**Background**

Schools teach programming and flight control with small drones, but open propellers are hard to use in a classroom. A teaching-equipment maker wants a programmable quadcopter with propeller guards for its school catalogue. Pupils fly it indoors by radio or from their own programs. Teachers maintain it.

**Goals**

- Hover for 6 minutes without payload, and lift a 150 g experiment hung under the middle.
- Survive a level drop of 0.2 m, and drift into a wall or table edge at 0.5 m/s without the blades touching it.
- See ahead and straight down, and hold position over a floor without satellites.
- Change the battery within a minute, and the computer's memory card, both without tools.
- Let a teacher replace a motor in 15 minutes with hand tools and a soldering iron.
- Stop by radio, and be made safe by hand on the bench.

**Constraints**

- Volume: 200 a year.
- Ready to fly, it must fit a locker bay 460 mm wide, 410 mm deep and 120 mm high.
- At most 1.15 kg with battery, without payload.
- The lessons use a Raspberry Pi 3 A+: 65 × 56 mm, M2.5 holes at 58 × 49 mm, 5 V, 4 W.
- Video radio: 5.8 GHz, 25 mW at most.
- Battery and propellers must be common types with several suppliers.
- Cost of parts and labour: 600 euros at most, tooling included, for a catalogue price near 1,200.
- The maker has assembly and electronics benches. Job shops nearby offer casting, moulding, printing, machining, sheet work, routing, textiles, springs and circuit boards.

**Design reasoning**

**What the brief asks of the structure**

My mass budget is 0.9 kg, but metal arms, guards and bars bring it to about 1.02 kg, so I load the structure with 1.02 kg, or 1.17 kg with payload. Three cases matter:

- Hover with payload: 1.17 × 9.81 = 11.5 N, or 2.9 N a rotor.
- A level drop of 0.2 m: 2.0 J, a quarter to each foot. I estimate 115 N a foot, still to be tested.
- A bump at 0.5 m/s: ½ × 1.17 × 0.5² = 0.15 J.

**Blades, between the clock and the locker**

1. *Six-inch propellers.* Lifting 10.0 N on four 152 mm discs takes 75 W ideally. With small-motor losses and 10 W of electronics I expect 215 W. A common four-cell 1.5 Ah pack holds 22.2 Wh, or 6.2 minutes.
   - Five-inch blades need 6/5 of the ideal power, about 255 W, and last 5.2 minutes.
   - Seven-inch blades with the same gaps make the aircraft 470 mm wide, and the locker takes 460.

2. *Direct drive.* Each 2206 motor gives an estimated 0.08 N m lasting and 0.14 N m at peak, where the propeller lifts about 10 N. Hover needs some 0.035 N m. No gearing is needed, and the motor's own two 4 × 9 × 4 bearings carry the thrust. The flight controller holds the pack current to the plug's 60 A, which still lifts an estimated 30 N.

**A long body between the rotors**

3. *Computer, controllers and battery in line.* Piled up they would stand about 130 mm high with their mounts, and the locker takes 120. A 35 mm pack does not fit under the belly either, since the plate is 33 mm above the floor. In line they make a fuselage 261 mm long and 69 wide, widening to 79 at the arms.

4. *Two cross arms, in an H.* Each arm runs through from motor to motor, so a landing bends the arm and not a joint. Four separate arms would put that moment into their root screws. The motors stand 119 mm from the middle: 39.5 of fuselage, 3.5 of gap and 76 of blade.

**Hard landings that stay out of the blades**

5. *Arms of 4 mm aluminium 7075-T6.* The foot's tip is 157 mm from the middle. Where the arm's windows begin, two rails 13.5 mm wide together carry 115 N × 115 mm ÷ 36 mm³ = 370 MPa. The alloy yields near 500, while 6061 yields near 275 and would stay bent. Full thrust of 10.5 N gives only 22 MPa.
   - Thickness is set by tilt. I estimate that the motor leans 8° in the drop, and the blades meet the fuselage at about 9°. With 3 mm the lean would be about 12°.
   - Carbon sheet would be lighter, but it costs several times as much and its dust needs special extraction. The cost limit decides for aluminium.

6. *Other sheets in plastic.* Cutting the plate, deck, stays and bumpers from aluminium too would add about 190 g to some 1.0 kg and break the mass limit. The 3 mm bottom plate is phenolic laminate, which also insulates under the open boards. The deck (2 mm), stays (3 mm) and bumpers (2 mm) are clear polycarbonate.

**Guards without a cage**

7. *Two tiers, above and below the blades.* One ring at blade height would be driven into the tips by a bump. Here the tips run between tiers 24.5 mm apart, so a guard that gives way passes over or under them. At the sides the guard's edge stands 14 mm outside the tips, and the bumper strips stand 12 mm outside at front and rear.

8. *Stays, posts and waist blocks.* A V-shaped stay under each motor carries two posts. If its two strips alone took the bump, each would see 25 N and 36 MPa and move about 6 mm, within the 9.5 by which the corner posts keep a straight edge off the tips. A waist block ties front and rear guards together, so the stays' ends cannot swing toward each other. The eight guards, of 1.5 mm 7075, share one shape, as do the eight bumpers.

   Between bare tiers a level table edge thinner than 24 mm would reach the blades. So a bar stands between the tiers at each of the guards' bends, eight in all, of the same standoff as in the waist blocks. With the corner posts they stop a straight edge 85 + 3 − 76 = 12 mm outside the tips at the sides, 84.5 + 2.5 − 76 = 11 mm at the slants, and 83 + 2.5 − 76 = 9.5 mm at front and rear.

**Opened without tools**

9. *A battery well in the deck.* The pack stands 11.5 mm above the deck to be gripped. It is strapped to a tray with a rubber mat. Its XT60 plug stands free at the tail and is mated last.

10. *A card window behind the head.* The memory card draws out to the rear through the deck. The head cover gives the 10 mm of height that the computer's plug and leads need.

**A wall that carries no frame load**

11. *Standoffs carry, the housing encloses.* Ten long standoffs, and four short ones between the bumpers' eyes, hold plate and deck 28 mm apart. The printed wall is 27.7 high, so the screws clamp the deck to the standoffs and not to the nylon. The housing also grips the standoffs' flats, forms the battery tray and seats the light windows, antenna and safety button.

12. *Nylon powder printing.* A mould for the housing might cost 20,000 euros. Over three years' 600 aircraft that is 33 euros each before any plastic. Housing, head cover, feet, waist blocks and camera bracket are therefore sintered in PA12, with melted-in inserts where screws need threads.

**Current, signals and stopping**

13. *Leads.* Three 20 AWG leads run from each motor along the arm's outer rail to a solder strip, then through a notch in the wall to the speed controller. A motor is unsoldered at the strip with the fuselage closed. Battery leads are 12 AWG. Most signal leads plug into keyed sockets on the flight controller; the belly camera's ribbon goes to the computer.

14. *Two ways to stop.* A radio switch cuts the motors. A latching button on the tail holds the flight controller in reset, whatever its firmware does. Only the plug isolates the pack.

**Bought parts**

Motors, propellers, speed and flight controllers, computer, nose and belly cameras, flow sensor, range finder, radios, antenna, battery and fasteners are catalogue items. The power and light boards are our own layouts.

**Making**

- Laser-cut: arms and guards, tumbled and anodised; light windows; battery mat. The arms' screw holes are drilled.
- Routed: bottom plate, deck, stays and bumpers. Inside corners of the clear sheets have at least 1.6 mm radius for a 3 mm cutter. The plate has a slot only 2.2 mm wide, so it takes a 2 mm cutter; it is cut underside up with its countersinks.
- Sintered: the five printed designs. The foot lies on its side, so that its layers run along the blade.
- Turned or faced from bar: posts, standoffs and collars.

**Assembly and service**

1. Press the nuts into the plate and screw on the arms.
2. Build up each corner: foot, arm, stay, motor. The M3 × 14 screws pass 11 mm of stack and enter the motor's 3.5 mm base by 3. Sleeves carry their clamping force through the printed foot.
3. Fit the solder strips, range finder and stack screws.
4. Fit out the housing, lower it and screw it down. Add both controllers, then the nose camera group.
5. Slide in the lower bumpers, then fit the standoffs, power board and computer.
6. Fit collars, lower guards, waist blocks, posts and bars, then upper bumpers, deck, head cover and upper guards. A spanner holds each bar while its screws are tightened.
7. Fit the propellers and battery, and mate the plug.

For service, an upper guard comes off with four screws and a motor with four.

**Check against the brief**

- Hover of 6 minutes: missed with a landing reserve, by the estimate above. The 6.2 minutes empties the pack; keeping a fifth of it leaves about 5. The pack must grow to at least 215 W × 0.1 h ÷ 0.8 = 27 Wh, or 1.8 Ah, and to 2.2 Ah if the changes below bring the aircraft to 1.15 kg and some 260 W, before what the mesh costs in lift. The usual 2.2 Ah packs are about 105 mm long and the well takes 78, so a shorter common one has to be found or the well lengthened.
- Payload of 150 g: to be tested; estimated thrust is 2.6 times the loaded weight, or 2.4 times if the changes below bring that to 1.3 kg, less what the mesh costs. At an estimated 260 W with it, the pack is empty after 5.1 minutes, or little over 4 with a fifth in reserve.
- Locker: met, at 418 × 365 × 101 mm over the battery's looped leads, in a bay of 460 × 410 × 120 mm.
- Mass: to be weighed; about 1.02 kg expected before the changes below. A 2.2 Ah pack adds about 80 g, which leaves some 50 g for closer bars, mesh, fuse and stiffer stays.
- Drop: to be tested. The arm has a third in hand before the stress peaks at its windows' corners, which have to be worked out, but the blades have about one degree, or half of that if the changes below bring the aircraft to 1.15 kg.
- Bump: against a wall or a level table edge, to be tested. An edge thinner than 24 mm comes in between the tiers, but bars and corner posts stop it 9.5 to 12 mm outside the tips. The stays give about 6 mm, or 6 × √2 = 8.5 mm if one strip takes it all. At 1.3 kg, with payload and the changes below, that grows to 8.5 × √(1.3 ÷ 1.17) = 9 mm, too near 9.5 for an estimate, so the stays have to be stiffened. Unlike the tiers the bars cannot pass over or under the blades, so the wall bump has to be tested with them. Against a table's corner, missed: it fits between the bars and reaches the blades.
- Views ahead and down: met, since the nose lens stands 4.5 mm ahead of the wall and the belly lens 6 mm below the plate. Holding position: to be tested.
- Battery within a minute: to be tested. Memory card without tools: to be tested; no cover comes off, but only 2 mm of the card stands out to grip.
- Motor in 15 minutes: to be tested.
- Stopping by radio: to be tested. Made safe by hand: met, by pulling the plug.
- Computer and 25 mW video: met. The mounts fit the 58 × 49 mm holes, the 5 V, 3 A converter gives 15 W for the computer's 4 W, lights and buzzer, and the 5.8 GHz transmitter is a 25 mW type. Flight from pupils' programs, over the serial lead to the flight controller: to be tested.
- Common battery and propellers: not shown yet. The 1.5 Ah pack drawn is a usual type, but the larger one is still to be found, and several suppliers have to be listed for it and for the three-blade 6 × 5 inch propellers.
- Cost: not costed. Parts, labour and tooling at 200 a year must be priced against the 600 euros before release. Aluminium sheet, printing without moulds and shared shapes serve it.

Weak spots I accept, except where a change is named:

- A finger fits between the tiers, and the rotors are open above and below. The guards protect walls and blades, not hands. More bars must therefore stand all round, too close for a pupil's finger or a table's corner and stiff enough not to be pushed into the tips, and mesh must close the rotors above and below, at some cost in lift and within what the larger pack, the fuse and stiffer stays leave of the 0.13 kg under the mass limit. It must clear the propeller nuts, which rise above the upper guards, and the tips, which the lean in the drop swings by about 11 mm. The model that follows still lacks these closer bars, mesh, larger pack, fuse and stiffer stays, and no school may get it before all five are in.
- In plan the tips clear the fuselage by 3.5 mm and the front and rear bumpers by only 2, though the bumpers lie at other heights. If the blades touch in the drop test, the arms need narrower windows or thicker sheet.
- The stays are soft to a push from above, so the aircraft must not be lifted by its guards. Pupils will do it all the same, so this stays open: the stays must become stiff enough for it, or the buyer must be asked whether a marked grip on the fuselage will do.
- The battery, 65 mm behind the middle, outweighs the computer ahead, and the rear rotors work harder.
- There is no main fuse, since its opening would be a crash. But a short could start a fire, so the plus lead needs one that carries the capped 60 A and opens only on a short; its rating and its place among the leads have to be worked out.

design.py (build123d, millimetres) builds the pieces and their assembly, and ends with product, the parts list, where each made piece names the folder of its shop programs. Its other words: bodies: what moves as one, the first standing still; joins: how the copies of a body hold; joints: a tree, each at 0 in the pose drawn; cables: drawn only; order: each copy with the way it comes from, and how far; show: about six seconds of the product at work; in_place: wound, tied or threaded where it sits; yearly: how many are made in a year; spec: the ratings, loads, sizes and flows of such a product; drives: what moves each axis; tools: tool points with their payload; balances: it walks, flies, swims or balances. Part 1 of 2:

FILE: design.py
"""Teaching quadcopter with two-tier propeller guards. Nose toward -y, feet on z = 0."""
import math

from build123d import *


# Rotors
MOTOR_X, MOTOR_Y = 119, 92.5
PROP_R, PROP_HUB_D, PROP_HUB_H = 76, 13, 7  # 6 inch, three blades
BLADE = [(4.5, 8, 36), (15, 17, 32), (45, 14.5, 24), (PROP_R, 11.5, 15)]  # radius, chord, angle; 5 inch pitch from the middle outward
TIP_RAKE = 36  # the tip is cut back toward the leading edge
# name, side, end, hand (1 turns anticlockwise from above), angle of the first blade
ROTORS = [("front left", 1, -1, -1, 57), ("front right", -1, -1, 1, 1), ("rear right", -1, 1, -1, 58), ("rear left", 1, 1, 1, -5)]

# Sheets, and the levels that they stack up to
ARM_T, PLATE_T, STAY_T, BUMPER_T, DECK_T = 4, 3, 3, 2, 2
GUARD_T = 1.5  # in aluminium, as stiff in its plane as 2 mm of carbon
FOOT_H, ROOM_H, HEAD_H = 29, 28, 10
Z_ARM = FOOT_H
Z_PLATE = Z_ARM + ARM_T
Z_FLOOR = Z_PLATE + PLATE_T
Z_GUARD = Z_FLOOR + BUMPER_T
Z_POST = Z_GUARD + GUARD_T
Z_DECK = Z_FLOOR + ROOM_H
Z_UPPER_BUMPER = Z_DECK - BUMPER_T
Z_TOP = Z_DECK + DECK_T
Z_UPPER_GUARD_TOP = Z_DECK + GUARD_T
M2_CLEAR, M25_CLEAR, M3_CLEAR = 2.2, 2.7, 3.3
M2_SINK, M3_SINK = 4.5, 6.8  # countersinks for ISO 10642
INSIDE_R = 1.6  # inside corners of cut sheets

# Fuselage in plan
BODY_HALF_L, BODY_HALF_W, CORNER = 130.5, 34.5, 4.5
SHOULDER, SHOULDER_FROM, SHOULDER_TO = 5, 65.5, 103.5  # it widens over each arm
WALL, PLAY, LEAD_IN = 2, 0.3, 0.4  # PLAY outlasts the scatter of sintered nylon
HEAD_END_Y, HEAD_WALL = -46, 1.6
END_SCREW_X, END_SCREW_Y = 26, 118.5
ARM_Y, ARM_SCREW_X, ARM_SCREW_DY, ARM_NUT_X = 84.5, 35, 16, 10
MID_SCREW_X = 30
STACK = 30.5  # standard square of flight controllers, M3
SPARE_STACK_Y = 41
NOSE_SCREW_X, NOSE_SCREW_Y, SMALL_PITCH = 15, -118, 5.5
TAIL_SCREW_X, TAIL_SCREW_Y = 13.5, 120
WEB_SCREW_X, WEB_SCREW_Y = 24.5, 19
BELLY_W, BELLY_L, BELLY_Y = 40, 31, -37.5
STRAP_X, STRAP_L, STRAP_W = 19, 23, 3  # slots for a 20 mm strap
RIBBON_Y, RIBBON_L, RIBBON_W = -60, 23, 2.2
LEAD_HOLE_Y, LEAD_HOLE_D = 23, 8
RANGER_Y, RANGER_SCREW_X = 62, 8
RANGER_PLUG_ROOM = 3.5  # ahead of the range finder's socket, for a four-way JST SH plug and the bend of its lead
M2_BROACH, M3_BROACH = 3.7, 4.2  # holes for broaching nuts of type KF2

# Cross arm, measured outward from the fuselage's middle
ARM_TIP_X, ARM_OUTER_Y, ARM_ROOT_Y, ARM_TIP_Y = 131, 104, 68.3, 81
ARM_WAIST_X, ARM_WAIST_W, ARM_RAIL = 27, 28, 7
ARM_WINDOWS = [(39, 55.5), (59, 75), (78.5, 105.5)]
ARM_TRIANGLE = (23, 35.5, 17)  # apex, base, length of the base
MOTOR_PCD, MOTOR_RELIEF = 16, 8  # four M3 on a 16 mm cross

# Guards
APOTHEM, STRIP_W = 90, 10
POST_DX, POST_DY = 36.5, 83  # from the motor's axis
POST_X, POST_Y, WAIST_Y = MOTOR_X + POST_DX, MOTOR_Y + POST_DY, MOTOR_Y - POST_DY
KNEE_X, KNEE_Y = APOTHEM - STRIP_W / 2, POST_DX + POST_DY - APOTHEM + STRIP_W / 2  # the guard's bends, where bars between the tiers keep a table edge out
EYE_D, SMALL_EYE_D, STAY_DISC_D = 14, 12, 36
POST_D, POST_HEAD, POST_CHAMFER = 5, 3, 0.3
PILLAR_AF, PILLAR_THREAD, PILLAR_BORE, PILLAR_CHAMFER, PILLAR_MOUTH = 6, 9, 2.5, 0.5, 0.15  # hexagon bar
PILLAR_CORNERS = PILLAR_AF / math.cos(math.radians(30))
JAW_PLAY, JAW_SLACK, JAW_H = 0.2, 0.4, 3.5  # printed jaws hold a standoff by two flats, and leave it slack along them
POST_L, WAIST_L, SHORT_L, LONG_L = Z_UPPER_BUMPER - Z_POST, Z_DECK - Z_POST, Z_UPPER_BUMPER - Z_GUARD, ROOM_H
COLLAR_D, COLLAR_CHAMFER, WAIST_WING = 10, 0.2, 6.5

# Foot: depth below the arm, reach, thickness along the arm, width
FOOT_FLANGE, FOOT_L, FOOT_W, FLUTE_DEPTH = 4, 23, 21, 2.2
LIMITER_D, SPIGOT_H, FLANGE_D = 4.5, ARM_T + 2, 6.9  # sleeves round the motor screws, pilot, ISO 7380-2 head
FOOT_ROWS = [(2, 4.5, 14, 20.5), (9, 14.5, 11, 19.5), (17, 24.5, 8, 18.5), (23.5, 32, 6, 16.5), (27, 36, 4.2, 12), (FOOT_H, 38, 2.4, 5)]

# Nose and tail
LENS_Z, LENS_D, LENS_PROUD, LENS_HOLE = 46, 16, 4.5, 18
CAMERA_W, CAMERA_L, CAMERA_Y = 19, 13, -116.5  # micro camera, M2 side screws
LIGHT_X, LIGHT_ZS, LIGHT_W = 19, (41, 49.5), 4.8
LIGHT_BOARD_Y, LIGHT_BOARD_W, LIGHT_BOARD_DOWN, LIGHT_BOARD_UP = -124, 46, 7.7, 15
LIGHT_SCREW_X, LIGHT_SCREW_UP, LIGHT_LEAD_X, LIGHT_LEAD_UP = 12.5, 10.5, 19.5, (8.6, 12.4)
ANTENNA_X, ANTENNA_Z, ANTENNA_CAP_D, ANTENNA_CAP_L, ANTENNA_STALK_L = 18, 47, 15, 10.5, 23
SMA_D, SMA_HOLE = 6.35, 6.6  # SMA bulkhead, 1/4-36

# Inside
BOARD_T = 1.6
BOARD_W, BOARD_L, BOARD_Y, BOARD_HOLES_X, BOARD_HOLES_Y = 56, 65, -74, 49, 58  # Raspberry Pi A+ outline and holes, M2.5
Z_POWER, BOARD_GAP, COMPUTER_T = Z_FLOOR + 6, 10, 1.4
Z_COMPUTER = Z_POWER + BOARD_T + BOARD_GAP
POWER_IN_X, POWER_CONTROL_X, POWER_OUT_Y, POWER_LIGHT_X = -10, 7, -10, 15.5  # sockets along the power board's edges
NUT_H, GROMMET_H, SPACER_H = 2.4, 7.5, 3  # the spacer keeps the two controllers' sockets 3.1 apart
Z_ESC = Z_FLOOR + NUT_H + (GROMMET_H - BOARD_T) / 2
Z_SPACER = Z_FLOOR + NUT_H + GROMMET_H
Z_FC = Z_ESC + GROMMET_H + SPACER_H
ESC_W, ESC_L, FC_W, FC_L, SOCKET_PITCH = 45, 41, 38, 35, 7.5
PHASE_X, PHASE_YS, PLUS_PAD_X, MINUS_PAD_X = 21, (11.5, 7, 2.5), -7, 0
BATTERY_W, BATTERY_L, BATTERY_H, BATTERY_R, BATTERY_Y = 35, 75, 35, 2, 65  # the usual 4S 1.5 Ah pack
BAY_L, BAY_HALF_W, LEAD_BAY_W, LEAD_BAY_L = 80, 28, 24, 6  # it takes packs to 78 long and 38 wide, of any height
BAY_FROM, BAY_TO = BATTERY_Y - BAY_L / 2, BATTERY_Y + BAY_L / 2
GUIDE_X, GUIDE_T, GUIDE_H, BULKHEAD_H, REAR_STOP_W = 21, 1.6, 10, 20, 19
TRAY_GAP, TRAY_T, MAT_T, WEBBING_W, WEBBING_T = 3.5, 2, 1, 20, 1.5  # the strap passes between the tray and the nuts on the floor
Z_TRAY = Z_FLOOR + TRAY_GAP
Z_BATTERY = Z_TRAY + TRAY_T + MAT_T
LOOP_H = TRAY_T + MAT_T + BATTERY_H
XT_T, XT_W, XT_L, XT_PITCH, XT_HOLES, XT_EARS, XT_GRIP, XT_CAP = 8, 16, 16, 7.2, 24, 2, 8, 6  # XT60, with ears for two M2.5 screws
XT_NOSE_T, XT_NOSE_W, XT_NOSE_L, XT_PIN = 6.4, 13.8, 7, 3.5
PLUG_Y, Z_SHELF, SHELF_H = 121, Z_DECK - 4, 6
Z_MOUTH = Z_SHELF - SHELF_H + XT_L
Z_PLUG_TOP = Z_MOUTH + XT_GRIP + XT_CAP
SUPPLY_D, SUPPLY_X, Z_PLUS, Z_MINUS, ARCH_R = 4, -27.5, 52, 56.5, 12  # 12 AWG
CARD_WINDOW_W, CARD_WINDOW_END = 28, -22
PIN_PITCH, HEADER_PLUG_H, KEY_PINS = 2.54, 9.5, (4, 9)  # Raspberry Pi header; a spare 5 V pin and a spare ground pin are clipped, and their holes in the plug are shut
DOWN_X, DOWN_Y, DOWN_HOLES_X, DOWN_HOLES_Y, DOWN_BOSS = 1, BELLY_Y + 1, 21, 12.5, 3  # Raspberry Pi camera holes, M2
FLOW_X, FLOW_W, FLOW_L, FLOW_H = -15.7, 6.4, 20, 8
BUTTON_X, BUTTON_Z, BUTTON_HOLE = -15.5, 47, 7.4  # M7 neck
VTX_Y, VTX_Z, RECEIVER_Y, RECEIVER_Z, CAPACITOR_Y, CAPACITOR_Z, USB_Y = 46, 53, -29, 56, 6.5, 52, -8.5
Z_SOCKET = Z_FC + BOARD_T + 1.5
LEAD_D, LEAD_Y, LEAD_NOTCH_Y = 1.8, ARM_OUTER_Y - ARM_RAIL / 2, 91
STRIP_X, STRIP_L, STRIP_T, LANE_PITCH = 76, 25, 0.8, 2.2  # solder strip on each arm

# Motor 2206
MOTOR_D, MOTOR_H, MOTOR_BASE_D, MOTOR_BASE_H, MOTOR_STUD = 27.7, 17, 26, 3.5, 13
STATOR_D, STATOR_H, STATOR_Z, TUBE_D, SHAFT_D, BEARING_D, BEARING_H = 22, 6, 5.3, 10.6, 4, 9, 4
Z_PROP = Z_FLOOR + MOTOR_H

UP, DOWN = (Align.CENTER, Align.CENTER, Align.MIN), (Align.CENTER, Align.CENTER, Align.MAX)
SIDES = (-1, 1)
INNER_W = BODY_HALF_W - WALL


def pair(x, y):
    return [(-x, y), (x, y)]


def four(x, y, about=0):
    return pair(x, about - y) + pair(x, about + y)


def at(points, z):
    return [(x, y, z) for x, y in points]


def above(points, z):
    return [Pos(x, y, z) for x, y in points]


def below(points, z):
    return [Pos(x, y, z) * FLIP for x, y in points]


def header_pin(number):
    """Where a pin of the computer's header stands on its board: pin 1 at the card's end, even pins in the outer row."""
    return BOARD_HOLES_X / 2 + (0.5 - number % 2) * PIN_PITCH, (10.5 - (number + 1) // 2) * PIN_PITCH


END_SCREWS = four(END_SCREW_X, END_SCREW_Y)
ARM_SCREWS = four(ARM_SCREW_X, ARM_SCREW_DY, -ARM_Y) + four(ARM_SCREW_X, ARM_SCREW_DY, ARM_Y)
MID_SCREWS = pair(MID_SCREW_X, 0)
ARM_NUTS = four(ARM_NUT_X, ARM_Y)
STACK_SCREWS = four(STACK / 2, STACK / 2)
LIGHTS = [p for z in LIGHT_ZS for p in pair(LIGHT_X, z)]
NOSE_SCREWS = [p for k in range(3) for p in pair(NOSE_SCREW_X, NOSE_SCREW_Y + k * SMALL_PITCH)]
HOUSING_SCREWS = pair(WEB_SCREW_X, -WEB_SCREW_Y) + pair(TAIL_SCREW_X, TAIL_SCREW_Y) + pair(TAIL_SCREW_X, TAIL_SCREW_Y - SMALL_PITCH)
HEAD_SCREWS = END_SCREWS[:2] + ARM_SCREWS[:4]
DECK_SCREWS = MID_SCREWS + ARM_SCREWS[4:] + END_SCREWS[2:]
BOARD_SCREWS = four(BOARD_HOLES_X / 2, BOARD_HOLES_Y / 2, BOARD_Y)
DOWN_SCREWS = [(DOWN_X + x, y) for x, y in four(DOWN_HOLES_X / 2, DOWN_HOLES_Y / 2, DOWN_Y - DOWN_HOLES_Y / 2)]
RANGER_SCREWS = pair(RANGER_SCREW_X, RANGER_Y)
MOTOR_SCREWS = four(MOTOR_PCD / 2 * math.cos(math.radians(45)), MOTOR_PCD / 2 * math.sin(math.radians(45)))
POSTS, WAIST_POSTS = four(POST_X, POST_Y), four(POST_X, WAIST_Y)
BARS = four(MOTOR_X + KNEE_X, KNEE_Y, -MOTOR_Y) + four(MOTOR_X + KNEE_X, KNEE_Y, MOTOR_Y)
SOCKET_SCREWS, XT_POLES = pair(XT_HOLES / 2, PLUG_Y), [(0, side * XT_PITCH / 2) for side in SIDES]
FLIP, FORWARD, BACKWARD, QUARTER = Rot(180, 0, 0), Rot(90, 0, 0), Rot(-90, 0, 0), Rot(0, 0, 90)  # the first three turn +z to -z, -y and +y


def mirrored(half):
    """A closed outline from its right half, which runs toward +y."""
    return half + [(-x, y) for x, y in reversed(half)]


def body_outline(inset=0.0, end=None):
    """The fuselage in plan, drawn in by inset, and cut square at y = end."""
    lean = inset * math.tan(math.radians(22.5))
    w, wide, l = BODY_HALF_W - inset, BODY_HALF_W + SHOULDER - inset, BODY_HALF_L - inset
    rear = [(w, SHOULDER_FROM - SHOULDER + lean), (wide, SHOULDER_FROM + lean), (wide, SHOULDER_TO - lean), (w, SHOULDER_TO + SHOULDER - lean),
            (w, BODY_HALF_L - CORNER - lean), (BODY_HALF_W - CORNER - lean, l)]
    front = [(x, -y) for x, y in reversed(rear)]
    return mirrored(front + (rear if end is None else [(w, end - inset)]))


def strip_outline(line):
    """A strip STRIP_W wide along a bent line, with mitred corners."""
    points = [Vector(p) for p in line]
    ways = [(b - a).normalized() for a, b in zip(points, points[1:])]
    left, right = [], []
    for point, before, after in zip(points, ways[:1] + ways, ways + ways[-1:]):
        across = Vector(-before.Y - after.Y, before.X + after.X) * (STRIP_W / 2 / (1 + before.dot(after)))
        left.append(point + across)
        right.append(point - across)
    return [(p.X, p.Y) for p in right + left[::-1]]


def corners(sketch):
    """The sketch's vertices at which its outline really turns."""
    found = []
    for vertex in sketch.vertices():
        ways = [e.tangent_at(k) for e in sketch.edges() for k in (0, 1) if (e.position_at(k) - Vector(vertex)).length < 1e-5]
        if abs(ways[0].dot(ways[1])) < 0.999:
            found.append(vertex)
    return found


def block(x0, x1, y0, y1, z0, z1, mode=Mode.ADD):
    """A box between two corners, on the part that is being built."""
    with Locations(((x0 + x1) / 2, (y0 + y1) / 2, (z0 + z1) / 2)):
        Box(abs(x1 - x0), abs(y1 - y0), abs(z1 - z0), mode=mode)


def bosses(points, z0, z1, d, mode=Mode.ADD):
    """Upright cylinders, on the part that is being built."""
    with Locations(*at(points, z0)):
        Cylinder(d / 2, z1 - z0, align=UP, mode=mode)


def holes(points, z0, z1, d):
    bosses(points, z0, z1, d, Mode.SUBTRACT)


def lead_ins(places, d):
    """Chamfers the mouths of holes that open toward each place's +z."""
    with Locations(*places):
        Cone(d / 2, d / 2 + LEAD_IN, LEAD_IN, align=DOWN, mode=Mode.SUBTRACT)


def jaw_room(depth, slack=JAW_SLACK, lead_in=2 * LEAD_IN):
    """The room of a standoff whose flats face along y, from a mouth on z = 0 downward."""
    def outline(grow):
        half = PILLAR_AF / 2 + JAW_PLAY + grow
        side = half * math.tan(math.radians(30))
        return mirrored([(side + slack, -half), (2 * side + slack, 0), (side + slack, half)])

    with BuildPart() as room:
        for z, grow in [(0, lead_in)] * bool(lead_in) + [(-lead_in, 0), (-depth, 0)]:
            with BuildSketch(Plane.XY.offset(z)):
                Polygon(*outline(grow), align=None)
        loft(ruled=True)
    return room.part


# ---------------------------------------------------------------- flat sheets

def make_bottom_plate():
    with BuildPart() as plate:
        with BuildSketch() as plan:
            Polygon(*body_outline(), align=None)
            fillet(plan.vertices(), INSIDE_R)
            with Locations((0, BELLY_Y)):
                RectangleRounded(BELLY_W, BELLY_L, 4.5, mode=Mode.SUBTRACT)
            with Locations((0, RIBBON_Y)):
                SlotOverall(RIBBON_L, RIBBON_W, mode=Mode.SUBTRACT)
            with Locations(*pair(STRAP_X, SPARE_STACK_Y)):
                SlotOverall(STRAP_L, STRAP_W, rotation=90, mode=Mode.SUBTRACT)
            with Locations((0, RANGER_Y - RANGER_PLUG_ROOM / 2)):
                RectangleRounded(7.5, 6 + RANGER_PLUG_ROOM, INSIDE_R, mode=Mode.SUBTRACT)  # for the range finder's socket and plug
            with Locations((0, LEAD_HOLE_Y)):
                Circle(LEAD_HOLE_D / 2, mode=Mode.SUBTRACT)
        extrude(amount=PLATE_T)
        holes(END_SCREWS + ARM_SCREWS + MID_SCREWS, 0, PLATE_T, M3_CLEAR)
        holes(four(STACK / 2, STACK / 2, SPARE_STACK_Y), 0, PLATE_T, M2_CLEAR)
        holes(pair(WEB_SCREW_X, WEB_SCREW_Y), 0, PLATE_T, M2_CLEAR)
        holes(RANGER_SCREWS, 0, PLATE_T, M2_BROACH)
        holes(ARM_NUTS, 0, PLATE_T, M3_BROACH)
        with Locations(*[Pos(x, y) * Rot(180, 0, 0) for x, y in STACK_SCREWS]):
            CounterSinkHole(M3_CLEAR / 2, M3_SINK / 2, counter_sink_angle=90)
        with Locations(*[Pos(x, y) * Rot(180, 0, 0) for x, y in NOSE_SCREWS + HOUSING_SCREWS]):
            CounterSinkHole(M2_CLEAR / 2, M2_SINK / 2, counter_sink_angle=90)
    return plate.part


def arm_edge(x):
    """The arm's slanted edge, which faces the middle of the aircraft."""
    root = ARM_SCREW_X + 7
    return ARM_ROOT_Y + (ARM_TIP_Y - ARM_ROOT_Y) * (x - root) / (MOTOR_X - root)


def make_cross_arm():
    lobe, waist_in, waist_out = ARM_Y - ARM_SCREW_DY - 4, ARM_OUTER_Y - 4 - ARM_WAIST_W, ARM_OUTER_Y - 4
    half = [(ARM_WAIST_X - 2, waist_in), (ARM_SCREW_X - 2.5, lobe), (ARM_SCREW_X + 2.5, lobe), (ARM_SCREW_X + 7, ARM_ROOT_Y), (MOTOR_X, ARM_TIP_Y),
            (ARM_TIP_X, ARM_TIP_Y), (ARM_TIP_X, ARM_OUTER_Y), (ARM_WAIST_X + 4, ARM_OUTER_Y), (ARM_WAIST_X, waist_out)]
    apex, base, span = ARM_TRIANGLE
    with BuildPart() as arm:
        with BuildSketch() as plan:
            Polygon(*mirrored(half), align=None)
            fillet(plan.vertices(), 2.5)
        extrude(amount=ARM_T)
        with BuildSketch() as windows:
            for x0, x1 in ARM_WINDOWS:
                Polygon((x0, arm_edge(x0) + ARM_RAIL - 0.5), (x1, arm_edge(x1) + ARM_RAIL - 0.5), (x1, ARM_OUTER_Y - ARM_RAIL), (x0, ARM_OUTER_Y - ARM_RAIL), align=None)
            Polygon((apex, ARM_Y), (base, ARM_Y - span / 2), (base, ARM_Y + span / 2), align=None)
            fillet(windows.vertices().filter_by(lambda v: v.X > base), 2.5)
            fillet(windows.vertices().filter_by(lambda v: v.X <= base), 1.1)
            with Locations((MOTOR_X, MOTOR_Y)):
                Circle(MOTOR_RELIEF / 2)
            mirror(about=Plane.YZ)
        extrude(amount=ARM_T, mode=Mode.SUBTRACT)
        holes(ARM_SCREWS[4:] + ARM_NUTS[2:], 0, ARM_T, M3_CLEAR)
        holes([(side * MOTOR_X + x, MOTOR_Y + y) for side in SIDES for x, y in MOTOR_SCREWS], 0, ARM_T, M3_CLEAR)
    return arm.part


def make_guard():
    """Three sides of an octagon about the motor's axis."""
    ends = [(POST_DX, -POST_DY), (POST_DX, POST_DY)]
    knees = [(KNEE_X, -KNEE_Y), (KNEE_X, KNEE_Y)]
    with BuildPart() as guard:
        with BuildSketch() as plan:
            Polygon(*strip_outline([ends[0], *knees, ends[1]]), align=None)
            with Locations(*ends):
                Circle(SMALL_EYE_D / 2)
            fillet(corners(plan), INSIDE_R)
        extrude(amount=GUARD_T)
        holes(ends + knees, 0, GUARD_T, M3_CLEAR)
    return guard.part


def make_stay():
    """A clear V under the motor, which carries the guard's two posts; stiff in its plane, it bends under a push from above."""
    ends = [(POST_DX, -POST_DY), (POST_DX, POST_DY)]
    with BuildPart() as stay:
        with BuildSketch() as plan:
            Circle(STAY_DISC_D / 2)
            for end in ends:
                Polygon(*strip_outline([(0, 0), end]), align=None)
            with Locations(*ends):
                Circle(EYE_D / 2)
            fillet(corners(plan), 3)
            Circle(MOTOR_RELIEF / 2, mode=Mode.SUBTRACT)
        extrude(amount=STAY_T)
        holes(ends + MOTOR_SCREWS, 0, STAY_T, M3_CLEAR)
    return stay.part


def make_bumper():
    """A clear strip from a corner of the fuselage to the corner post."""
    rise = POST_Y - END_SCREW_Y
    line = [(0, 0), (rise, rise), (POST_X - END_SCREW_X, rise)]
    with BuildPart() as bumper:
        with BuildSketch() as plan:
            Polygon(*strip_outline(line), align=None)
            Circle(SMALL_EYE_D / 2)
            with Locations(line[-1]):
                Circle(EYE_D / 2)
            fillet(corners(plan), INSIDE_R)
        extrude(amount=BUMPER_T)
        holes([line[0], line[-1]], 0, BUMPER_T, M3_CLEAR)
    return bumper.part


def make_top_deck():
    with BuildPart() as deck:
        with BuildSketch() as plan:
            Polygon(*body_outline(), align=None)
            with Locations((0, BATTERY_Y)):
                Rectangle(2 * BAY_HALF_W, BAY_L, mode=Mode.SUBTRACT)  # battery bay, with finger room at its sides
            with Locations((0, BAY_TO)):
                Rectangle(LEAD_BAY_W, 2 * LEAD_BAY_L, mode=Mode.SUBTRACT)  # for the pack's leads
            with Locations((0, PLUG_Y)):
                Rectangle(XT_W + 2, XT_T + 2, mode=Mode.SUBTRACT)  # round the battery socket
            with Locations((0, BOARD_Y - 3.5)):
                Rectangle(BOARD_W + 4, BOARD_L - 6, mode=Mode.SUBTRACT)  # over the computer
            with Locations((0, CARD_WINDOW_END)):
                Rectangle(CARD_WINDOW_W, CARD_WINDOW_END - BOARD_Y, align=(Align.CENTER, Align.MAX), mode=Mode.SUBTRACT)  # behind the head, for the memory card
            fillet(plan.vertices(), INSIDE_R)
            with GridLocations(0, 7, 1, 5):
                SlotOverall(26, 3.4, mode=Mode.SUBTRACT)  # vents over the controllers
        extrude(amount=DECK_T)
        holes(HEAD_SCREWS + DECK_SCREWS, 0, DECK_T, M3_CLEAR)
    return deck.part


# ---------------------------------------------------------------- turned pieces

def make_pillar(length, shank=0):
    """Hexagon bar, tapped M3 from both ends; over the length of shank it is turned round."""
    face, over = PILLAR_CORNERS / 2 - PILLAR_CHAMFER, PILLAR_CHAMFER + 0.1
    foot = [(POST_D / 2 - POST_CHAMFER, 0), (POST_D / 2, POST_CHAMFER), (POST_D / 2, shank), (face + over, shank + face + over - POST_D / 2)] if shank else [(face, 0), (face + over, over)]
    with BuildPart() as pillar:
        with BuildSketch(Plane.XZ):
            Polygon((0, 0), *foot, (face + over, length - over), (face, length), (0, length), align=None)
        revolve(axis=Axis.Z)
        with BuildSketch():
            RegularPolygon(PILLAR_AF / 2, 6, major_radius=False)
        extrude(amount=length, mode=Mode.INTERSECT)
        holes([(0, 0)], 0, length, PILLAR_BORE)
        holes([(0, 0)], 0, PILLAR_THREAD, 3)
        holes([(0, 0)], length - PILLAR_THREAD, length, 3)
        with Locations(FLIP, Pos(0, 0, length)):
            Cone(1.5, 1.5 + PILLAR_MOUTH, PILLAR_MOUTH, align=DOWN, mode=Mode.SUBTRACT)
    return pillar.part


def make_corner_post():
    """Its hexagon takes a spanner, and is the seat of the upper bumper."""
    return make_pillar(POST_L, POST_L - POST_HEAD)


def make_waist_standoff():
    return make_pillar(WAIST_L)


def make_short_standoff():
    return make_pillar(SHORT_L)


def make_long_standoff():
    return make_pillar(LONG_L)


def make_waist_collar():
    with BuildPart() as collar:
        Cylinder(COLLAR_D / 2, BUMPER_T, align=UP)
        chamfer(collar.edges().filter_by(GeomType.CIRCLE), COLLAR_CHAMFER)
        holes([(0, 0)], 0, BUMPER_T, M3_CLEAR)
    return collar.part


# ---------------------------------------------------------------- printed pieces

def make_housing():
    """The fuselage's wall, between bottom plate and deck; z = 0 is the floor."""
    high, low, cut = ROOM_H - PLAY, 3.5, Mode.SUBTRACT
    belly_front, belly_rear = BELLY_Y - BELLY_L / 2 - 3, BELLY_Y + 8.5
    tray, shelf, fork = TRAY_GAP + TRAY_T, Z_SHELF - Z_FLOOR, BUMPER_T + PLAY
    with BuildPart() as housing:
        # Jaws that locate the standoffs and keep them from turning; those at the ends lie over the bumpers' eyes
        with BuildSketch():
            with Locations(*ARM_SCREWS, *MID_SCREWS):
                Rectangle(PILLAR_AF + 4, PILLAR_AF + 5.5)
            Polygon(*body_outline(WALL / 2), align=None, mode=Mode.INTERSECT)
        extrude(amount=JAW_H)
        with Locations(*[place * QUARTER for place in above(ARM_SCREWS + MID_SCREWS, JAW_H)]):
            add(jaw_room(JAW_H), mode=cut)
        with BuildSketch(Plane.XY.offset(fork)):
            with Locations(*four(END_SCREW_X + 3.5, END_SCREW_Y + 2.5)):
                Rectangle(2 * PILLAR_AF, 2 * PILLAR_AF + 4)
            Polygon(*body_outline(WALL / 2), align=None, mode=Mode.INTERSECT)
        extrude(amount=JAW_H)
        with Locations(*at(END_SCREWS, fork + JAW_H)):
            add(jaw_room(JAW_H), mode=cut)
        # Wall
        with BuildSketch() as plan:
            Polygon(*body_outline(), align=None)
            fillet(plan.vertices(), INSIDE_R)
            Polygon(*body_outline(WALL), align=None, mode=cut)
        extrude(amount=high)
        # Web over the belly opening, with the down camera's bosses
        block(-INNER_W, INNER_W, belly_front, belly_rear, 0, WALL)
        bosses(DOWN_SCREWS, -DOWN_BOSS, WALL, 5.6)
        holes(DOWN_SCREWS, -DOWN_BOSS, WALL, 3)
        lead_ins(below(DOWN_SCREWS, -DOWN_BOSS), 3)
        block(FLOW_X - 2.5, FLOW_X + 2.5, belly_rear - 5, belly_rear, 0, WALL, cut)
        # Bosses for the power board and the floor screws
        for x, y in BOARD_SCREWS + HOUSING_SCREWS[:2]:
            block(x, math.copysign(INNER_W - (y < -ARM_Y) * 0.5, x), y - 2.5, y + 2.5, 0, low)
        bosses(BOARD_SCREWS, 0, Z_POWER - Z_FLOOR, 7)
        holes(BOARD_SCREWS, 0, Z_POWER - Z_FLOOR, 3.5)
        lead_ins(above(BOARD_SCREWS, Z_POWER - Z_FLOOR), 3.5)
        bosses(HOUSING_SCREWS[:2], 0, low, 6.4)
        block(-TAIL_SCREW_X - 3.5, TAIL_SCREW_X + 3.5, BAY_TO, BODY_HALF_L - WALL, 0, low)
        holes(HOUSING_SCREWS, 0, low, 3)
        lead_ins(below(HOUSING_SCREWS, 0), 3)
        # Battery bay: a tray between two side guides and two bulkheads
        front, rear = (BAY_FROM - WALL, BAY_FROM), (BAY_TO, BAY_TO + WALL)
        block(-GUIDE_X, GUIDE_X, BAY_FROM, BAY_TO, TRAY_GAP, tray)
        with BuildSketch(Plane.XZ.offset(-BATTERY_Y)):  # slots for the strap, which passes under the rounded bridge between them
            with Locations((0, TRAY_GAP)):
                Rectangle(2 * GUIDE_X, TRAY_T, align=(Align.CENTER, Align.MIN))
                RectangleRounded(BATTERY_W, LOOP_H, BATTERY_R, align=(Align.CENTER, Align.MIN), mode=cut)
        extrude(amount=WEBBING_W / 2 + 1, both=True, mode=cut)
        with BuildSketch(Plane.XY.offset(TRAY_GAP)):
            with Locations((0, BATTERY_Y)), GridLocations(BATTERY_W / 3, BAY_L / 2 + WEBBING_W / 2, 3, 2):
                SlotOverall(WEBBING_W, BATTERY_W / 5, rotation=90)
        extrude(amount=TRAY_T, mode=cut)
        block(-INNER_W, INNER_W, *front, 0, BULKHEAD_H)
        block(-INNER_W - 1.5, INNER_W + 1.5, *rear, 0, tray)
        block(-REAR_STOP_W / 2, REAR_STOP_W / 2, *rear, 0, BULKHEAD_H)  # the supply, button and antenna leads pass beside it
        block(-1, 1, BAY_TO, BAY_TO + 8, 0, GUIDE_H + 2)
        for side in SIDES:
            block(side * GUIDE_X, side * (GUIDE_X + GUIDE_T), BAY_FROM, BAY_TO, 0, GUIDE_H)
            block(side * (GUIDE_X + GUIDE_T), side * 30, *front, 0, 6, cut)  # motor leads
            block(side * GUIDE_X, side * (GUIDE_X + GUIDE_T), BAY_TO - 12, BAY_TO, tray + 1, GUIDE_H, cut)
        block(GUIDE_X, GUIDE_X + GUIDE_T, BAY_FROM, BAY_FROM + 12, 0, BULKHEAD_H)
        block(-INNER_W, -14, *front, GUIDE_H, BULKHEAD_H, cut)  # supply and button leads
        block(26, 31, *front, 16, BULKHEAD_H, cut)  # video lead
        block(-3, 6, *front, 0, TRAY_GAP, cut)  # range finder's lead
        # Shelf of the battery socket, on two ribs at the tail, and a ledge for the capacitor
        block(-XT_HOLES / 2 - 4, XT_HOLES / 2 + 4, PLUG_Y - XT_T / 2 - WALL, BODY_HALF_L - WALL, shelf - SHELF_H, shelf)
        for side in SIDES:
            block(side * (XT_W / 2 + PLAY), side * (XT_W / 2 + WALL), PLUG_Y + 3, BODY_HALF_L - WALL, 0, shelf)
        with BuildSketch(Plane.XY.offset(shelf)):
            with Locations((0, PLUG_Y)):
                Rectangle(XT_W + 2 * PLAY + 2 * LEAD_IN, XT_T + 2 * PLAY + 2 * LEAD_IN)
        extrude(amount=-LEAD_IN, taper=45, mode=cut)
        with Locations((0, PLUG_Y, shelf)):
            Box(XT_W + 2 * PLAY, XT_T + 2 * PLAY, SHELF_H, align=DOWN, mode=cut)
        holes(SOCKET_SCREWS, shelf - SHELF_H, shelf, 3.5)
        lead_ins(above(SOCKET_SCREWS, shelf), 3.5)
        ledge = CAPACITOR_Z - Z_FLOOR - 4
        block(INNER_W - 5, INNER_W, CAPACITOR_Y, CAPACITOR_Y + 11, ledge - 1.5, ledge)
        # Grooves in the wall, down which the long standoffs slide
        with Locations(*[place * QUARTER for place in above(ARM_SCREWS + MID_SCREWS, high)]):
            add(jaw_room(high, lead_in=0), mode=cut)
        # Notches through which the bumpers' eyes slide out, and notches for the motor leads
        for x, y in END_SCREWS:
            for z in (0, Z_UPPER_BUMPER - Z_FLOOR - PLAY):
                with Locations(Pos(x, y, z) * Rot(0, 0, math.degrees(math.atan2(math.copysign(1, y), math.copysign(1, x))))):
                    Box(20, SMALL_EYE_D + 1, fork, align=(Align.MIN, Align.CENTER, Align.MIN), mode=cut)
        with Locations(*at(four(BODY_HALF_W + SHOULDER, LEAD_NOTCH_Y), 0)):
            Box(3 * WALL, 9, 3.2, align=UP, mode=cut)
        # Nose: lens and lights
        with BuildSketch(Plane.XZ.offset(BODY_HALF_L - WALL)):
            with Locations((0, LENS_Z - Z_FLOOR)):
                Circle(LENS_HOLE / 2)
            with Locations((0, -Z_FLOOR)), Locations(*LIGHTS):
                Rectangle(LIGHT_W + 2 * PLAY, LIGHT_W + 2 * PLAY)
        extrude(amount=WALL, mode=cut)
        with BuildSketch(Plane.XZ.offset(BODY_HALF_L - WALL)):  # frames on which the windows seat
            with Locations((0, -Z_FLOOR)), Locations(*LIGHTS):
                Rectangle(LIGHT_W + 2.6, LIGHT_W + 2.6)
                Rectangle(LIGHT_W - 1.6, LIGHT_W - 1.6, mode=cut)
        extrude(amount=-0.8)
        # Tail: antenna socket and safety button
        with BuildSketch(Plane.XZ.offset(-BODY_HALF_L)):
            with Locations((ANTENNA_X, ANTENNA_Z - Z_FLOOR)):
                Circle(SMA_HOLE / 2)
            with Locations((BUTTON_X, BUTTON_Z - Z_FLOOR)):
                Circle(BUTTON_HOLE / 2)
        extrude(amount=WALL, mode=cut)
        for x, z, d in ((ANTENNA_X, ANTENNA_Z, SMA_HOLE), (BUTTON_X, BUTTON_Z, BUTTON_HOLE)):
            lead_ins([Pos(x, BODY_HALF_L - WALL, z - Z_FLOOR) * FORWARD], d)
        with BuildSketch(Plane.XZ.offset(WALL - BODY_HALF_L)):  # keeps the socket's hexagon from turning
            with Locations((ANTENNA_X, ANTENNA_Z - Z_FLOOR)):
                Circle(7)
                RegularPolygon(4 + PLAY, 6, major_radius=False, mode=cut)
        extrude(amount=WALL)
        # Left side: way for the USB plug
        with BuildSketch(Plane.YZ.offset(INNER_W)):
            with Locations((USB_Y, Z_SOCKET - Z_FLOOR)):
                RectangleRounded(11.5, 9.5, 1.5)  # micro USB plugs are 10.6 x 8.5 at most
        extrude(amount=WALL, mode=cut)
    return housing.part


def make_head_cover():
    with BuildPart() as head:
        with BuildSketch() as plan:
            Polygon(*body_outline(end=HEAD_END_Y), align=None)
            fillet(plan.vertices(), INSIDE_R)
        extrude(amount=HEAD_H)
        chamfer(head.edges().group_by(Axis.Z)[-1], 0.6)
        with BuildSketch():
            Polygon(*body_outline(HEAD_WALL, HEAD_END_Y), align=None)
            with Locations(*HEAD_SCREWS):
                Circle(4.4, mode=Mode.SUBTRACT)
        extrude(amount=HEAD_H - HEAD_WALL, mode=Mode.SUBTRACT)
        with Locations(*at(HEAD_SCREWS, HEAD_H)):
            CounterBoreHole(M3_CLEAR / 2 + 0.1, 3.2, HEAD_H - 3)
        with BuildSketch(Plane.XY.offset(HEAD_H)):
            with Locations((0, BOARD_Y - 8)), GridLocations(0, 6, 1, 7):
                SlotOverall(32, 2.4)  # vents over the computer
        extrude(amount=-HEAD_WALL, mode=Mode.SUBTRACT)
    return head.part


def make_foot():
    """A flange under the arm's tip and a fluted blade that slopes down and outward; z = 0 is the arm's underside."""
    with BuildPart() as foot:
        for depth, reach, thick, width in FOOT_ROWS:
            with BuildSketch(Plane.XY.offset(-depth)):
                with Locations((reach, 0)):
                    RectangleRounded(thick, width, 0.3 * thick)
        loft()
        for (depth, reach, thick, width), bite in zip(FOOT_ROWS, (-1, FLUTE_DEPTH, 0.8 * FLUTE_DEPTH, 0.5 * FLUTE_DEPTH, -0.5)):
            with BuildSketch(Plane.XY.offset(-depth)):
                with Locations((reach - thick / 2 + bite - width / 3, 0)):
                    Circle(width / 3)
        loft(mode=Mode.SUBTRACT)
        with BuildSketch():
            with Locations((ARM_TIP_X - MOTOR_X + 0.5 - FOOT_L / 2, 0)):
                RectangleRounded(FOOT_L, FOOT_W, 3)
        extrude(amount=-FOOT_FLANGE)
        # A spigot through the arm's and the stay's middle holes lines them up
        bosses([(0, 0)], 0, SPIGOT_H, MOTOR_RELIEF - 2 * PLAY)
        chamfer(foot.edges().group_by(Axis.Z)[-1], 2 * LEAD_IN)
        holes([(0, 0)], 0, SPIGOT_H, MOTOR_RELIEF / 2)
        holes(MOTOR_SCREWS, -FOOT_FLANGE, 0, LIMITER_D)
        lead_ins(above(MOTOR_SCREWS, 0), LIMITER_D)
        holes(MOTOR_SCREWS, -FOOT_H, -FOOT_FLANGE, FLANGE_D + 2 * PLAY)  # room for the heads and the key
    return foot.part


def make_waist_block():
    """Joins the front and rear guards of both tiers; z = 0 is the top of the lower guard."""
    lobes = [(0, -WAIST_Y), (0, WAIST_Y)]
    with BuildPart() as waist:
        with BuildSketch(Plane.XY.offset(PLAY / 2)) as plan:
            Polygon(*strip_outline([(WAIST_WING, -WAIST_Y - WAIST_WING), *lobes, (WAIST_WING, WAIST_Y + WAIST_WING)]), align=None)
            with Locations((STRIP_W / 2, 0)):
                Rectangle(4, 2 * WAIST_Y)
            fillet(plan.vertices(), 1)
        extrude(amount=WAIST_L - PLAY)
        with BuildSketch(Plane.XY.offset(WALL)):  # hollow toward the fuselage
            with Locations((-STRIP_W / 2, 0)):
                RectangleRounded(STRIP_W + 5, WAIST_Y, 3)
        extrude(amount=WAIST_L - 2 * WALL, mode=Mode.SUBTRACT)
        with BuildSketch(Plane.XY.offset(-GUARD_T)):  # keys between the guards' eyes
            with Locations((1, 0)):
                Rectangle(STRIP_W + 1, 2 * (WAIST_Y - SMALL_EYE_D / 2 - 0.4))
        extrude(amount=GUARD_T + 1.5)
        with BuildSketch(Plane.XY.offset(WAIST_L + GUARD_T)):
            with Locations((1, 0)):
                Rectangle(STRIP_W + 1, 2 * (WAIST_Y - SMALL_EYE_D / 2 - 0.4))
        extrude(amount=-GUARD_T - 1.5)
        with Locations(*at(lobes, WAIST_L - PLAY / 2)):
            add(jaw_room(WAIST_L, slack=0, lead_in=LEAD_IN), mode=Mode.SUBTRACT)  # keeps the standoffs from turning
    return waist.part


def make_camera_bracket():
    """Two feet and cheeks, a bridge, and bosses for the light board; z = 0 is the floor."""
    cheek, axis = (CAMERA_W + PLAY) / 2, LENS_Z - Z_FLOOR
    with BuildPart() as bracket:
        for side in SIDES:
            block(side * cheek, side * (NOSE_SCREW_X + 3.3), NOSE_SCREW_Y - 3.3, NOSE_SCREW_Y + 2 * SMALL_PITCH + 3, 0, 4.5)
            block(side * cheek, side * (CAMERA_W / 2 + WALL), LIGHT_BOARD_Y + 0.5, CAMERA_Y + 4.5, 0, axis + cheek + WALL)
        block(-cheek, cheek, LIGHT_BOARD_Y + 0.5, CAMERA_Y, axis + cheek + PLAY, axis + cheek + WALL)
        with BuildSketch(Plane.XZ.offset(-LIGHT_BOARD_Y)):
            with Locations(*pair(LIGHT_SCREW_X, axis + LIGHT_SCREW_UP)):
                Circle(2.9)
        extrude(amount=-4.5)
        with BuildSketch(Plane.XZ.offset(-LIGHT_BOARD_Y)):
            with Locations(*pair(LIGHT_SCREW_X, axis + LIGHT_SCREW_UP)):
                Circle(1.5)
        extrude(amount=-13, mode=Mode.SUBTRACT)
        holes(NOSE_SCREWS, 0, 4.5, 3)
        lead_ins(below(NOSE_SCREWS, 0) + [Pos(x, LIGHT_BOARD_Y, z) * FORWARD for x, z in pair(LIGHT_SCREW_X, axis + LIGHT_SCREW_UP)], 3)
        with Locations((0, CAMERA_Y, axis)):
            Cylinder(M2_CLEAR / 2 + 0.1, 2 * CAMERA_W, rotation=(0, 90, 0), mode=Mode.SUBTRACT)
    return bracket.part


# ---------------------------------------------------------------- cut pieces and boards

def make_light_window():
    with BuildPart() as window:
        Box(LIGHT_W, LIGHT_W, WALL, align=UP)
    return window.part


def make_battery_mat():
    """Grips the battery on the tray."""
    with BuildPart() as mat:
        with BuildSketch():
            RectangleRounded(BATTERY_W - BATTERY_R, BATTERY_L, 3)
        extrude(amount=MAT_T)
    return mat.part


def make_power_board():
    """5 V converter, light switch and buzzer."""
    with BuildPart() as board:
        with BuildSketch():
            RectangleRounded(BOARD_W, BOARD_L, 3)
        extrude(amount=BOARD_T)
        holes(four(BOARD_HOLES_X / 2, BOARD_HOLES_Y / 2), 0, BOARD_T, M25_CLEAR)
    return board.part


def make_light_board():
    """Stands astride the lens, whose axis is its origin."""
    with BuildPart() as board:
        with BuildSketch():
            with Locations((0, (LIGHT_BOARD_UP - LIGHT_BOARD_DOWN) / 2)):
                Rectangle(LIGHT_BOARD_W, LIGHT_BOARD_UP + LIGHT_BOARD_DOWN)
            Circle(LENS_D / 2 + 0.5, mode=Mode.SUBTRACT)
            Rectangle(LENS_D + 1, LENS_D, align=(Align.CENTER, Align.MAX), mode=Mode.SUBTRACT)
        extrude(amount=BOARD_T)
        holes(pair(LIGHT_SCREW_X, LIGHT_SCREW_UP), 0, BOARD_T, M2_CLEAR)
    return board.part


# ---------------------------------------------------------------- bought: rotors

def make_motor_base():
    with BuildPart() as base:
        Cylinder(MOTOR_BASE_D / 2, MOTOR_BASE_H, align=UP)
        with PolarLocations(MOTOR_BASE_D / 2, 4):
            Cylinder(5.5, MOTOR_BASE_H, align=UP, mode=Mode.SUBTRACT)  # air and leads pass between the four arms
        Cylinder(TUBE_D / 2, STATOR_Z + STATOR_H + 1.5, align=UP)
        holes(MOTOR_SCREWS, 0, MOTOR_BASE_H, 3)
        holes([(0, 0)], 0, MOTOR_H, BEARING_D - 1.5)
        holes([(0, 0)], 0, 1.5 + BEARING_H, BEARING_D)
        holes([(0, 0)], STATOR_Z + STATOR_H + 1.5 - BEARING_H, MOTOR_H, BEARING_D)
    return base.part


def make_motor_stator():
    """Twelve teeth, each with its coil."""
    with BuildPart() as stator:
        with BuildSketch(Plane.XY.offset(STATOR_Z)):
            Circle(STATOR_D / 2)
            Circle(STATOR_D / 2 - 1, mode=Mode.SUBTRACT)
            with PolarLocations(STATOR_D / 2, 12, 15):
                Rectangle(4, 1.4, mode=Mode.SUBTRACT)
            with PolarLocations(STATOR_D / 2 - 2.7, 12):
                Rectangle(4.4, 1.4)
            Circle(TUBE_D / 2 + 1.1)
            Circle(TUBE_D / 2, mode=Mode.SUBTRACT)
        extrude(amount=STATOR_H)
        with Locations((0, 0, STATOR_Z + STATOR_H / 2)), PolarLocations(STATOR_D / 2 - 2.8, 12):
            Box(3, 3.2, STATOR_H + 3)
    return stator.part


def make_motor_bearing():
    with BuildPart() as bearing:
        Cylinder(BEARING_D / 2, BEARING_H, align=UP)
        holes([(0, 0)], 0, BEARING_H, SHAFT_D + 0.04)
    return bearing.part


def make_motor_bell():
    """Steel ring, spoked top, shaft with its retaining head, and the propeller's stud."""
    r, ring = MOTOR_D / 2, STATOR_D / 2 + 1.9
    with BuildPart() as bell:
        with BuildSketch(Plane.XZ):
            Polygon((0, 0.5), (2.8, 0.5), (2.8, 1.4), (SHAFT_D / 2, 1.4), (SHAFT_D / 2, MOTOR_H - 4.1), (2.8, MOTOR_H - 4.1), (4, MOTOR_H - 2.6), (ring - 1.2, MOTOR_H - 2.9),
                    (ring, MOTOR_H - 4), (ring, MOTOR_BASE_H + 0.5), (r, MOTOR_BASE_H + 0.5), (r, MOTOR_H - 3.4), (r - 2, MOTOR_H - 1.4), (5.5, MOTOR_H - 0.8), (5.5, MOTOR_H),
                    (2.5, MOTOR_H), (2.5, MOTOR_H + MOTOR_STUD - 0.5), (2, MOTOR_H + MOTOR_STUD), (0, MOTOR_H + MOTOR_STUD), align=None)
        revolve(axis=Axis.Z)
        with BuildSketch(Plane.XY.offset(MOTOR_H)):
            with PolarLocations(8.7, 6):
                RectangleRounded(4.8, 5.2, 1.2)
        extrude(amount=-3.5, mode=Mode.SUBTRACT)
    return bell.part


def make_motor_magnets():
    """Fourteen magnets on their bed of glue."""
    with BuildPart() as magnets:
        with BuildSketch(Plane.XY.offset(STATOR_Z)):
            Circle(STATOR_D / 2 + 1.9)
            Circle(STATOR_D / 2 + 0.2, mode=Mode.SUBTRACT)
            with PolarLocations(STATOR_D / 2 + 0.6, 14):
                Rectangle(2, 1, mode=Mode.SUBTRACT)
        extrude(amount=STATOR_H)
    return magnets.part


def make_propeller(hand):
    """Three straight-edged blades with raked tips; hand 1 lifts when it turns anticlockwise from above."""
    with BuildPart() as blade:
        for radius, chord, pitch in BLADE:
            with BuildSketch(Plane.YZ.offset(radius)):
                with BuildLine():
                    turn = Pos(0, PROP_HUB_H / 2) * Rot(0, 0, hand * pitch)
                    lead, back, tail, face, edge = [(turn * Pos(hand * u * chord, v * chord)).position for u, v in ((0.5, -0.03), (0.12, 0.085), (-0.5, -0.015), (0.05, -0.015), (-0.5, -0.04))]
                    Spline(lead, back, tail)
                    Line(tail, edge)
                    Spline(edge, face, lead)
                make_face()
        loft(ruled=True)
        with Locations(Pos(PROP_R - 0.3, -hand * BLADE[-1][1] * 0.4) * Rot(0, 0, hand * TIP_RAKE)):
            Box(20, 40, 20, align=(Align.MIN, Align.CENTER, Align.CENTER), mode=Mode.SUBTRACT)
    with BuildPart() as propeller:
        Cylinder(PROP_HUB_D / 2, PROP_HUB_H, align=UP)
        with PolarLocations(0, 3):
            add(blade.part)
        holes([(0, 0)], 0, PROP_HUB_H, 5.05)  # on the M5 stud
    return propeller.part


def make_propeller_nut():
    with BuildPart() as nut:
        with BuildSketch(Plane.XZ):
            Polygon((2.5, 0), (5, 0), (5, 0.8), (3.8, 1.2), (3.8, 4.5), (3.3, 7), (1.2, 11.5), (0, 12), (0, 7), (2.5, 6.6), align=None)
        revolve(axis=Axis.Z)
        with BuildSketch(Plane.XY.offset(0.8)):
            RegularPolygon(4, 6, major_radius=False)
            Circle(2.5, mode=Mode.SUBTRACT)
        extrude(amount=3.4)
    return nut.part



def sockets(places, z, width=6):
    """Keyed side-entry sockets at (x, y, angle of the mouth), on the part that is being built."""
    for x, y, angle in places:
        with Locations(Pos(x, y, z) * Rot(0, 0, angle)):
            Box(4.2, width, 2.9, align=(Align.MAX, Align.CENTER, Align.MIN))
            with Locations((0, 0, 0.6)):
                Box(2.8, width - 1.2, 1.8, align=(Align.MAX, Align.CENTER, Align.MIN), mode=Mode.SUBTRACT)


def make_speed_controller():
    with BuildPart() as esc:
        with BuildSketch():
            RectangleRounded(ESC_W, ESC_L, 3)
        extrude(amount=BOARD_T)
        with Locations(*at(pair(15, 0), BOARD_T)), GridLocations(4, 3.8, 2, 6):
            Box(3.3, 3.3, 1, align=UP)  # 24 transistors
        with Locations((0, 0, BOARD_T)), GridLocations(10, 10, 2, 2):
            Box(5, 5, 1, align=UP)  # four controllers
        with GridLocations(5, 7, 5, 3):
            Box(2, 3.2, 1.6, align=DOWN)  # ceramic capacitors
        with Locations(*at([(x, ESC_L / 2 - 2.5) for x in (PLUS_PAD_X, MINUS_PAD_X)], BOARD_T)):
            Box(5, 4.5, 0.5, align=UP)  # battery pads
        with Locations(*at([p for y in PHASE_YS for p in four(PHASE_X - 0.4, y)], BOARD_T)):
            Box(2.8, 3.2, 0.2, align=UP)  # motor pads, soldered from above
        block(2.5, 8.5, 12, 15, BOARD_T, BOARD_T + 0.8)  # current shunt
        sockets([(3, -ESC_L / 2, -90)], BOARD_T, 10)
        sockets([(-SOCKET_PITCH, -ESC_L / 2, -90)], BOARD_T)
        holes(STACK_SCREWS, 0, BOARD_T, 4.2)
    return esc.part


def make_flight_controller():
    with BuildPart() as fc:
        with BuildSketch():
            RectangleRounded(FC_W, FC_L, 2)
        extrude(amount=BOARD_T)
        block(-10, 0, -5, 5, BOARD_T, BOARD_T + 1.4)  # processor
        block(3, 6, -1.5, 1.5, BOARD_T, BOARD_T + 0.9)  # inertial sensor
        block(-9, 0, 8, 13, BOARD_T, BOARD_T + 1.1)  # video overlay
        block(4, 9, 4, 9, BOARD_T, BOARD_T + 2.5)  # regulator's coil
        sockets([(k * SOCKET_PITCH, -FC_L / 2, -90) for k in (-1, 0, 1)] + [(SOCKET_PITCH, FC_L / 2, 90)], BOARD_T)
        sockets([(-FC_W / 2, k * SOCKET_PITCH, 180) for k in (-1, 0, 1)] + [(FC_W / 2, SOCKET_PITCH, 0)], BOARD_T)
        sockets([(FC_W / 2, USB_Y, 0)], BOARD_T, 7.5)  # micro USB
        sockets([(3, -FC_L / 2, -90)], -2.9, 10)
        holes(STACK_SCREWS, 0, BOARD_T, 4.2)
    return fc.part


def make_grommet():
    flange = (GROMMET_H - BOARD_T) / 2
    with BuildPart() as grommet:
        Cylinder(2.1, BOARD_T, align=UP)
        bosses([(0, 0)], -flange, 0, 5.8)
        bosses([(0, 0)], BOARD_T, BOARD_T + flange, 5.8)
        holes([(0, 0)], -flange, GROMMET_H, 3.1)
    return grommet.part


def make_sleeve(d, length):
    with BuildPart() as sleeve:
        Cylinder(d / 2, length, align=UP)
        chamfer(sleeve.edges().filter_by(GeomType.CIRCLE), 0.2)
        holes([(0, 0)], 0, length, 3.2)
    return sleeve.part

def make_computer():
    t, header = COMPUTER_T, BOARD_HOLES_X / 2
    with BuildPart() as computer:
        with BuildSketch():
            RectangleRounded(BOARD_W, BOARD_L, 3)
        extrude(amount=t)
        block(header - 2.5, header + 2.5, -25.4, 25.4, t, t + 2.5)  # 40-pin header
        with Locations(*at([header_pin(k) for k in range(1, 41) if k not in KEY_PINS], t + 2.5)):
            Box(0.64, 0.64, 6, align=UP)
        block(-4, 10, -1, 13, t, t + 3.5)  # processor and its heat sink
        with Locations((3, 6, t + 3.5)), GridLocations(3.2, 0, 5, 1):
            Box(1.1, 14, 5, align=UP)
        block(8, 19, 15, 26, t, t + 1.6)  # radio
        block(-3.5, 10, -34.5, -20.5, t, t + 7)  # USB
        block(-2.5, 9, -34.5, -26, t + 1, t + 6, Mode.SUBTRACT)
        block(-BOARD_W / 2, -17, -7, 8, t, t + 6)  # HDMI
        block(-BOARD_W / 2 + 0.5, -6, -14.5, -10.5, t, t + 5.5)  # camera ribbon socket
        block(-6, 6, 20, BOARD_L / 2 + 2, -1.4, 0)  # memory card, which pulls out to the rear
        holes(four(BOARD_HOLES_X / 2, BOARD_HOLES_Y / 2), 0, t, M25_CLEAR)
    return computer.part


def make_header_plug():
    """On pins 1 to 10; turned round or a place off, a shut hole meets a pin. Its origin is straight above the computer's, on top of the header's body."""
    with BuildPart() as plug:
        with Locations((BOARD_HOLES_X / 2, header_pin(5)[1])):
            Box(5.6, 5 * PIN_PITCH, HEADER_PLUG_H, align=UP)
        with Locations(*[header_pin(k) for k in range(1, 11) if k not in KEY_PINS]):
            Box(0.62, 0.62, 6.5, align=UP, mode=Mode.SUBTRACT)
    return plug.part


def make_nose_camera():
    """The lens points along +z from the side screws' line."""
    front = CAMERA_Y + BODY_HALF_L + LENS_PROUD
    with BuildPart() as camera:
        with BuildSketch():
            RectangleRounded(CAMERA_W, CAMERA_W, 1.5)
        extrude(amount=CAMERA_L / 2, both=True)
        Cylinder(6, front - 8, align=UP)  # M12 barrel
        bosses([(0, 0)], front - 8, front, LENS_D)
        chamfer(camera.edges().group_by(Axis.Z)[-1], 0.7)
        holes([(0, 0)], front - 1.5, front - 0.6, LENS_D - 4)
        holes([(0, 0)], front - 0.6, front, LENS_D - 5)  # the lip that retains the glass
        with Locations(*pair(CAMERA_W / 2, 0)):
            Cylinder(1, 7, rotation=(0, 90, 0), mode=Mode.SUBTRACT)
        block(-4, 4, -7.5, -5, -CAMERA_L / 2, -CAMERA_L / 2 + 2.5, Mode.SUBTRACT)  # socket
    return camera.part


def make_lens_glass():
    r = LENS_D / 2 - 2
    with BuildPart() as glass:
        with BuildSketch(Plane.XZ):
            with BuildLine():
                Polyline((0, 1.8), (0, 0), (r, 0), (r, 0.6))
                RadiusArc((0, 1.8), (r, 0.6), 15.6)
            make_face()
        revolve(axis=Axis.Z)
    return glass.part


def make_down_camera():
    """Its lens points down from the origin; the board's top lies on z = 0."""
    with BuildPart() as camera:
        with BuildSketch():
            with Locations((0, -2.5)):
                RectangleRounded(25, 24, 2)
        extrude(amount=-1)
        block(-4.25, 4.25, -4.25, 4.25, -4, -1)
        bosses([(0, 0)], -6, -4, 7.4)
        holes([(0, 0)], -6, -5.4, 3.4)
        block(-10.4, 10.4, 4, 9.5, 0, 2.5)  # ribbon socket
        holes(four(DOWN_HOLES_X / 2, DOWN_HOLES_Y / 2, -DOWN_HOLES_Y / 2), -1, 0, M2_CLEAR)
    return camera.part


def make_flow_sensor():
    with BuildPart() as sensor:
        Box(FLOW_W, FLOW_L, FLOW_H, align=DOWN)
        chamfer(sensor.edges().group_by(Axis.Z)[0], 0.6)
        holes([(0, -4)], -FLOW_H, -FLOW_H + 0.6, 3)
        block(-2, 2, 4.5, 8, 0, 2)  # socket
    return sensor.part


def make_range_finder():
    with BuildPart() as ranger:
        with BuildSketch():
            RectangleRounded(21, 11, 1.5)
        extrude(amount=-BOARD_T)
        block(-2.5, 2.5, -1.3, 1.3, -BOARD_T - 1.5, -BOARD_T)  # laser and receiver
        block(-3, 3, -2, 2, 0, 3.4)  # socket
        holes(pair(RANGER_SCREW_X, 0), -BOARD_T, 0, M2_CLEAR)
    return ranger.part


def make_video_transmitter():
    """Its back lies on x = 0."""
    with BuildPart() as vtx:
        block(-1.6, 0, -15.5, 15.5, -10.5, 10.5)
        block(-5, -1.6, -10, 10, -9, 9)  # shield
        block(-4.5, -1.6, -15.5, -11.3, -2, 6)  # socket
        block(-5, -1.6, 11.5, 15.5, -3, 1)  # MMCX socket
    return vtx.part


def make_receiver():
    """Its back lies on x = 0."""
    with BuildPart() as receiver:
        block(0, 1.2, -10, 10, -6, 6)
        block(1.2, 2.2, -3, 2, -2.5, 2.5)
        block(1.2, 4.6, -9, -5.5, -1.8, 1.8)  # ceramic aerial
        block(1.2, 4.1, 5.8, 10, -3, 3)  # socket
    return receiver.part


def make_capacitor():
    with BuildPart() as capacitor:
        Cylinder(4, 14, align=UP)
        fillet(capacitor.edges().filter_by(GeomType.CIRCLE), 0.6)
        bosses(pair(1.75, 0), 14, 15, 0.7)
    return capacitor.part


def make_battery():
    with BuildPart() as battery:
        Box(BATTERY_W, BATTERY_L, BATTERY_H, align=UP)
        fillet(battery.edges(), BATTERY_R)
    return battery.part
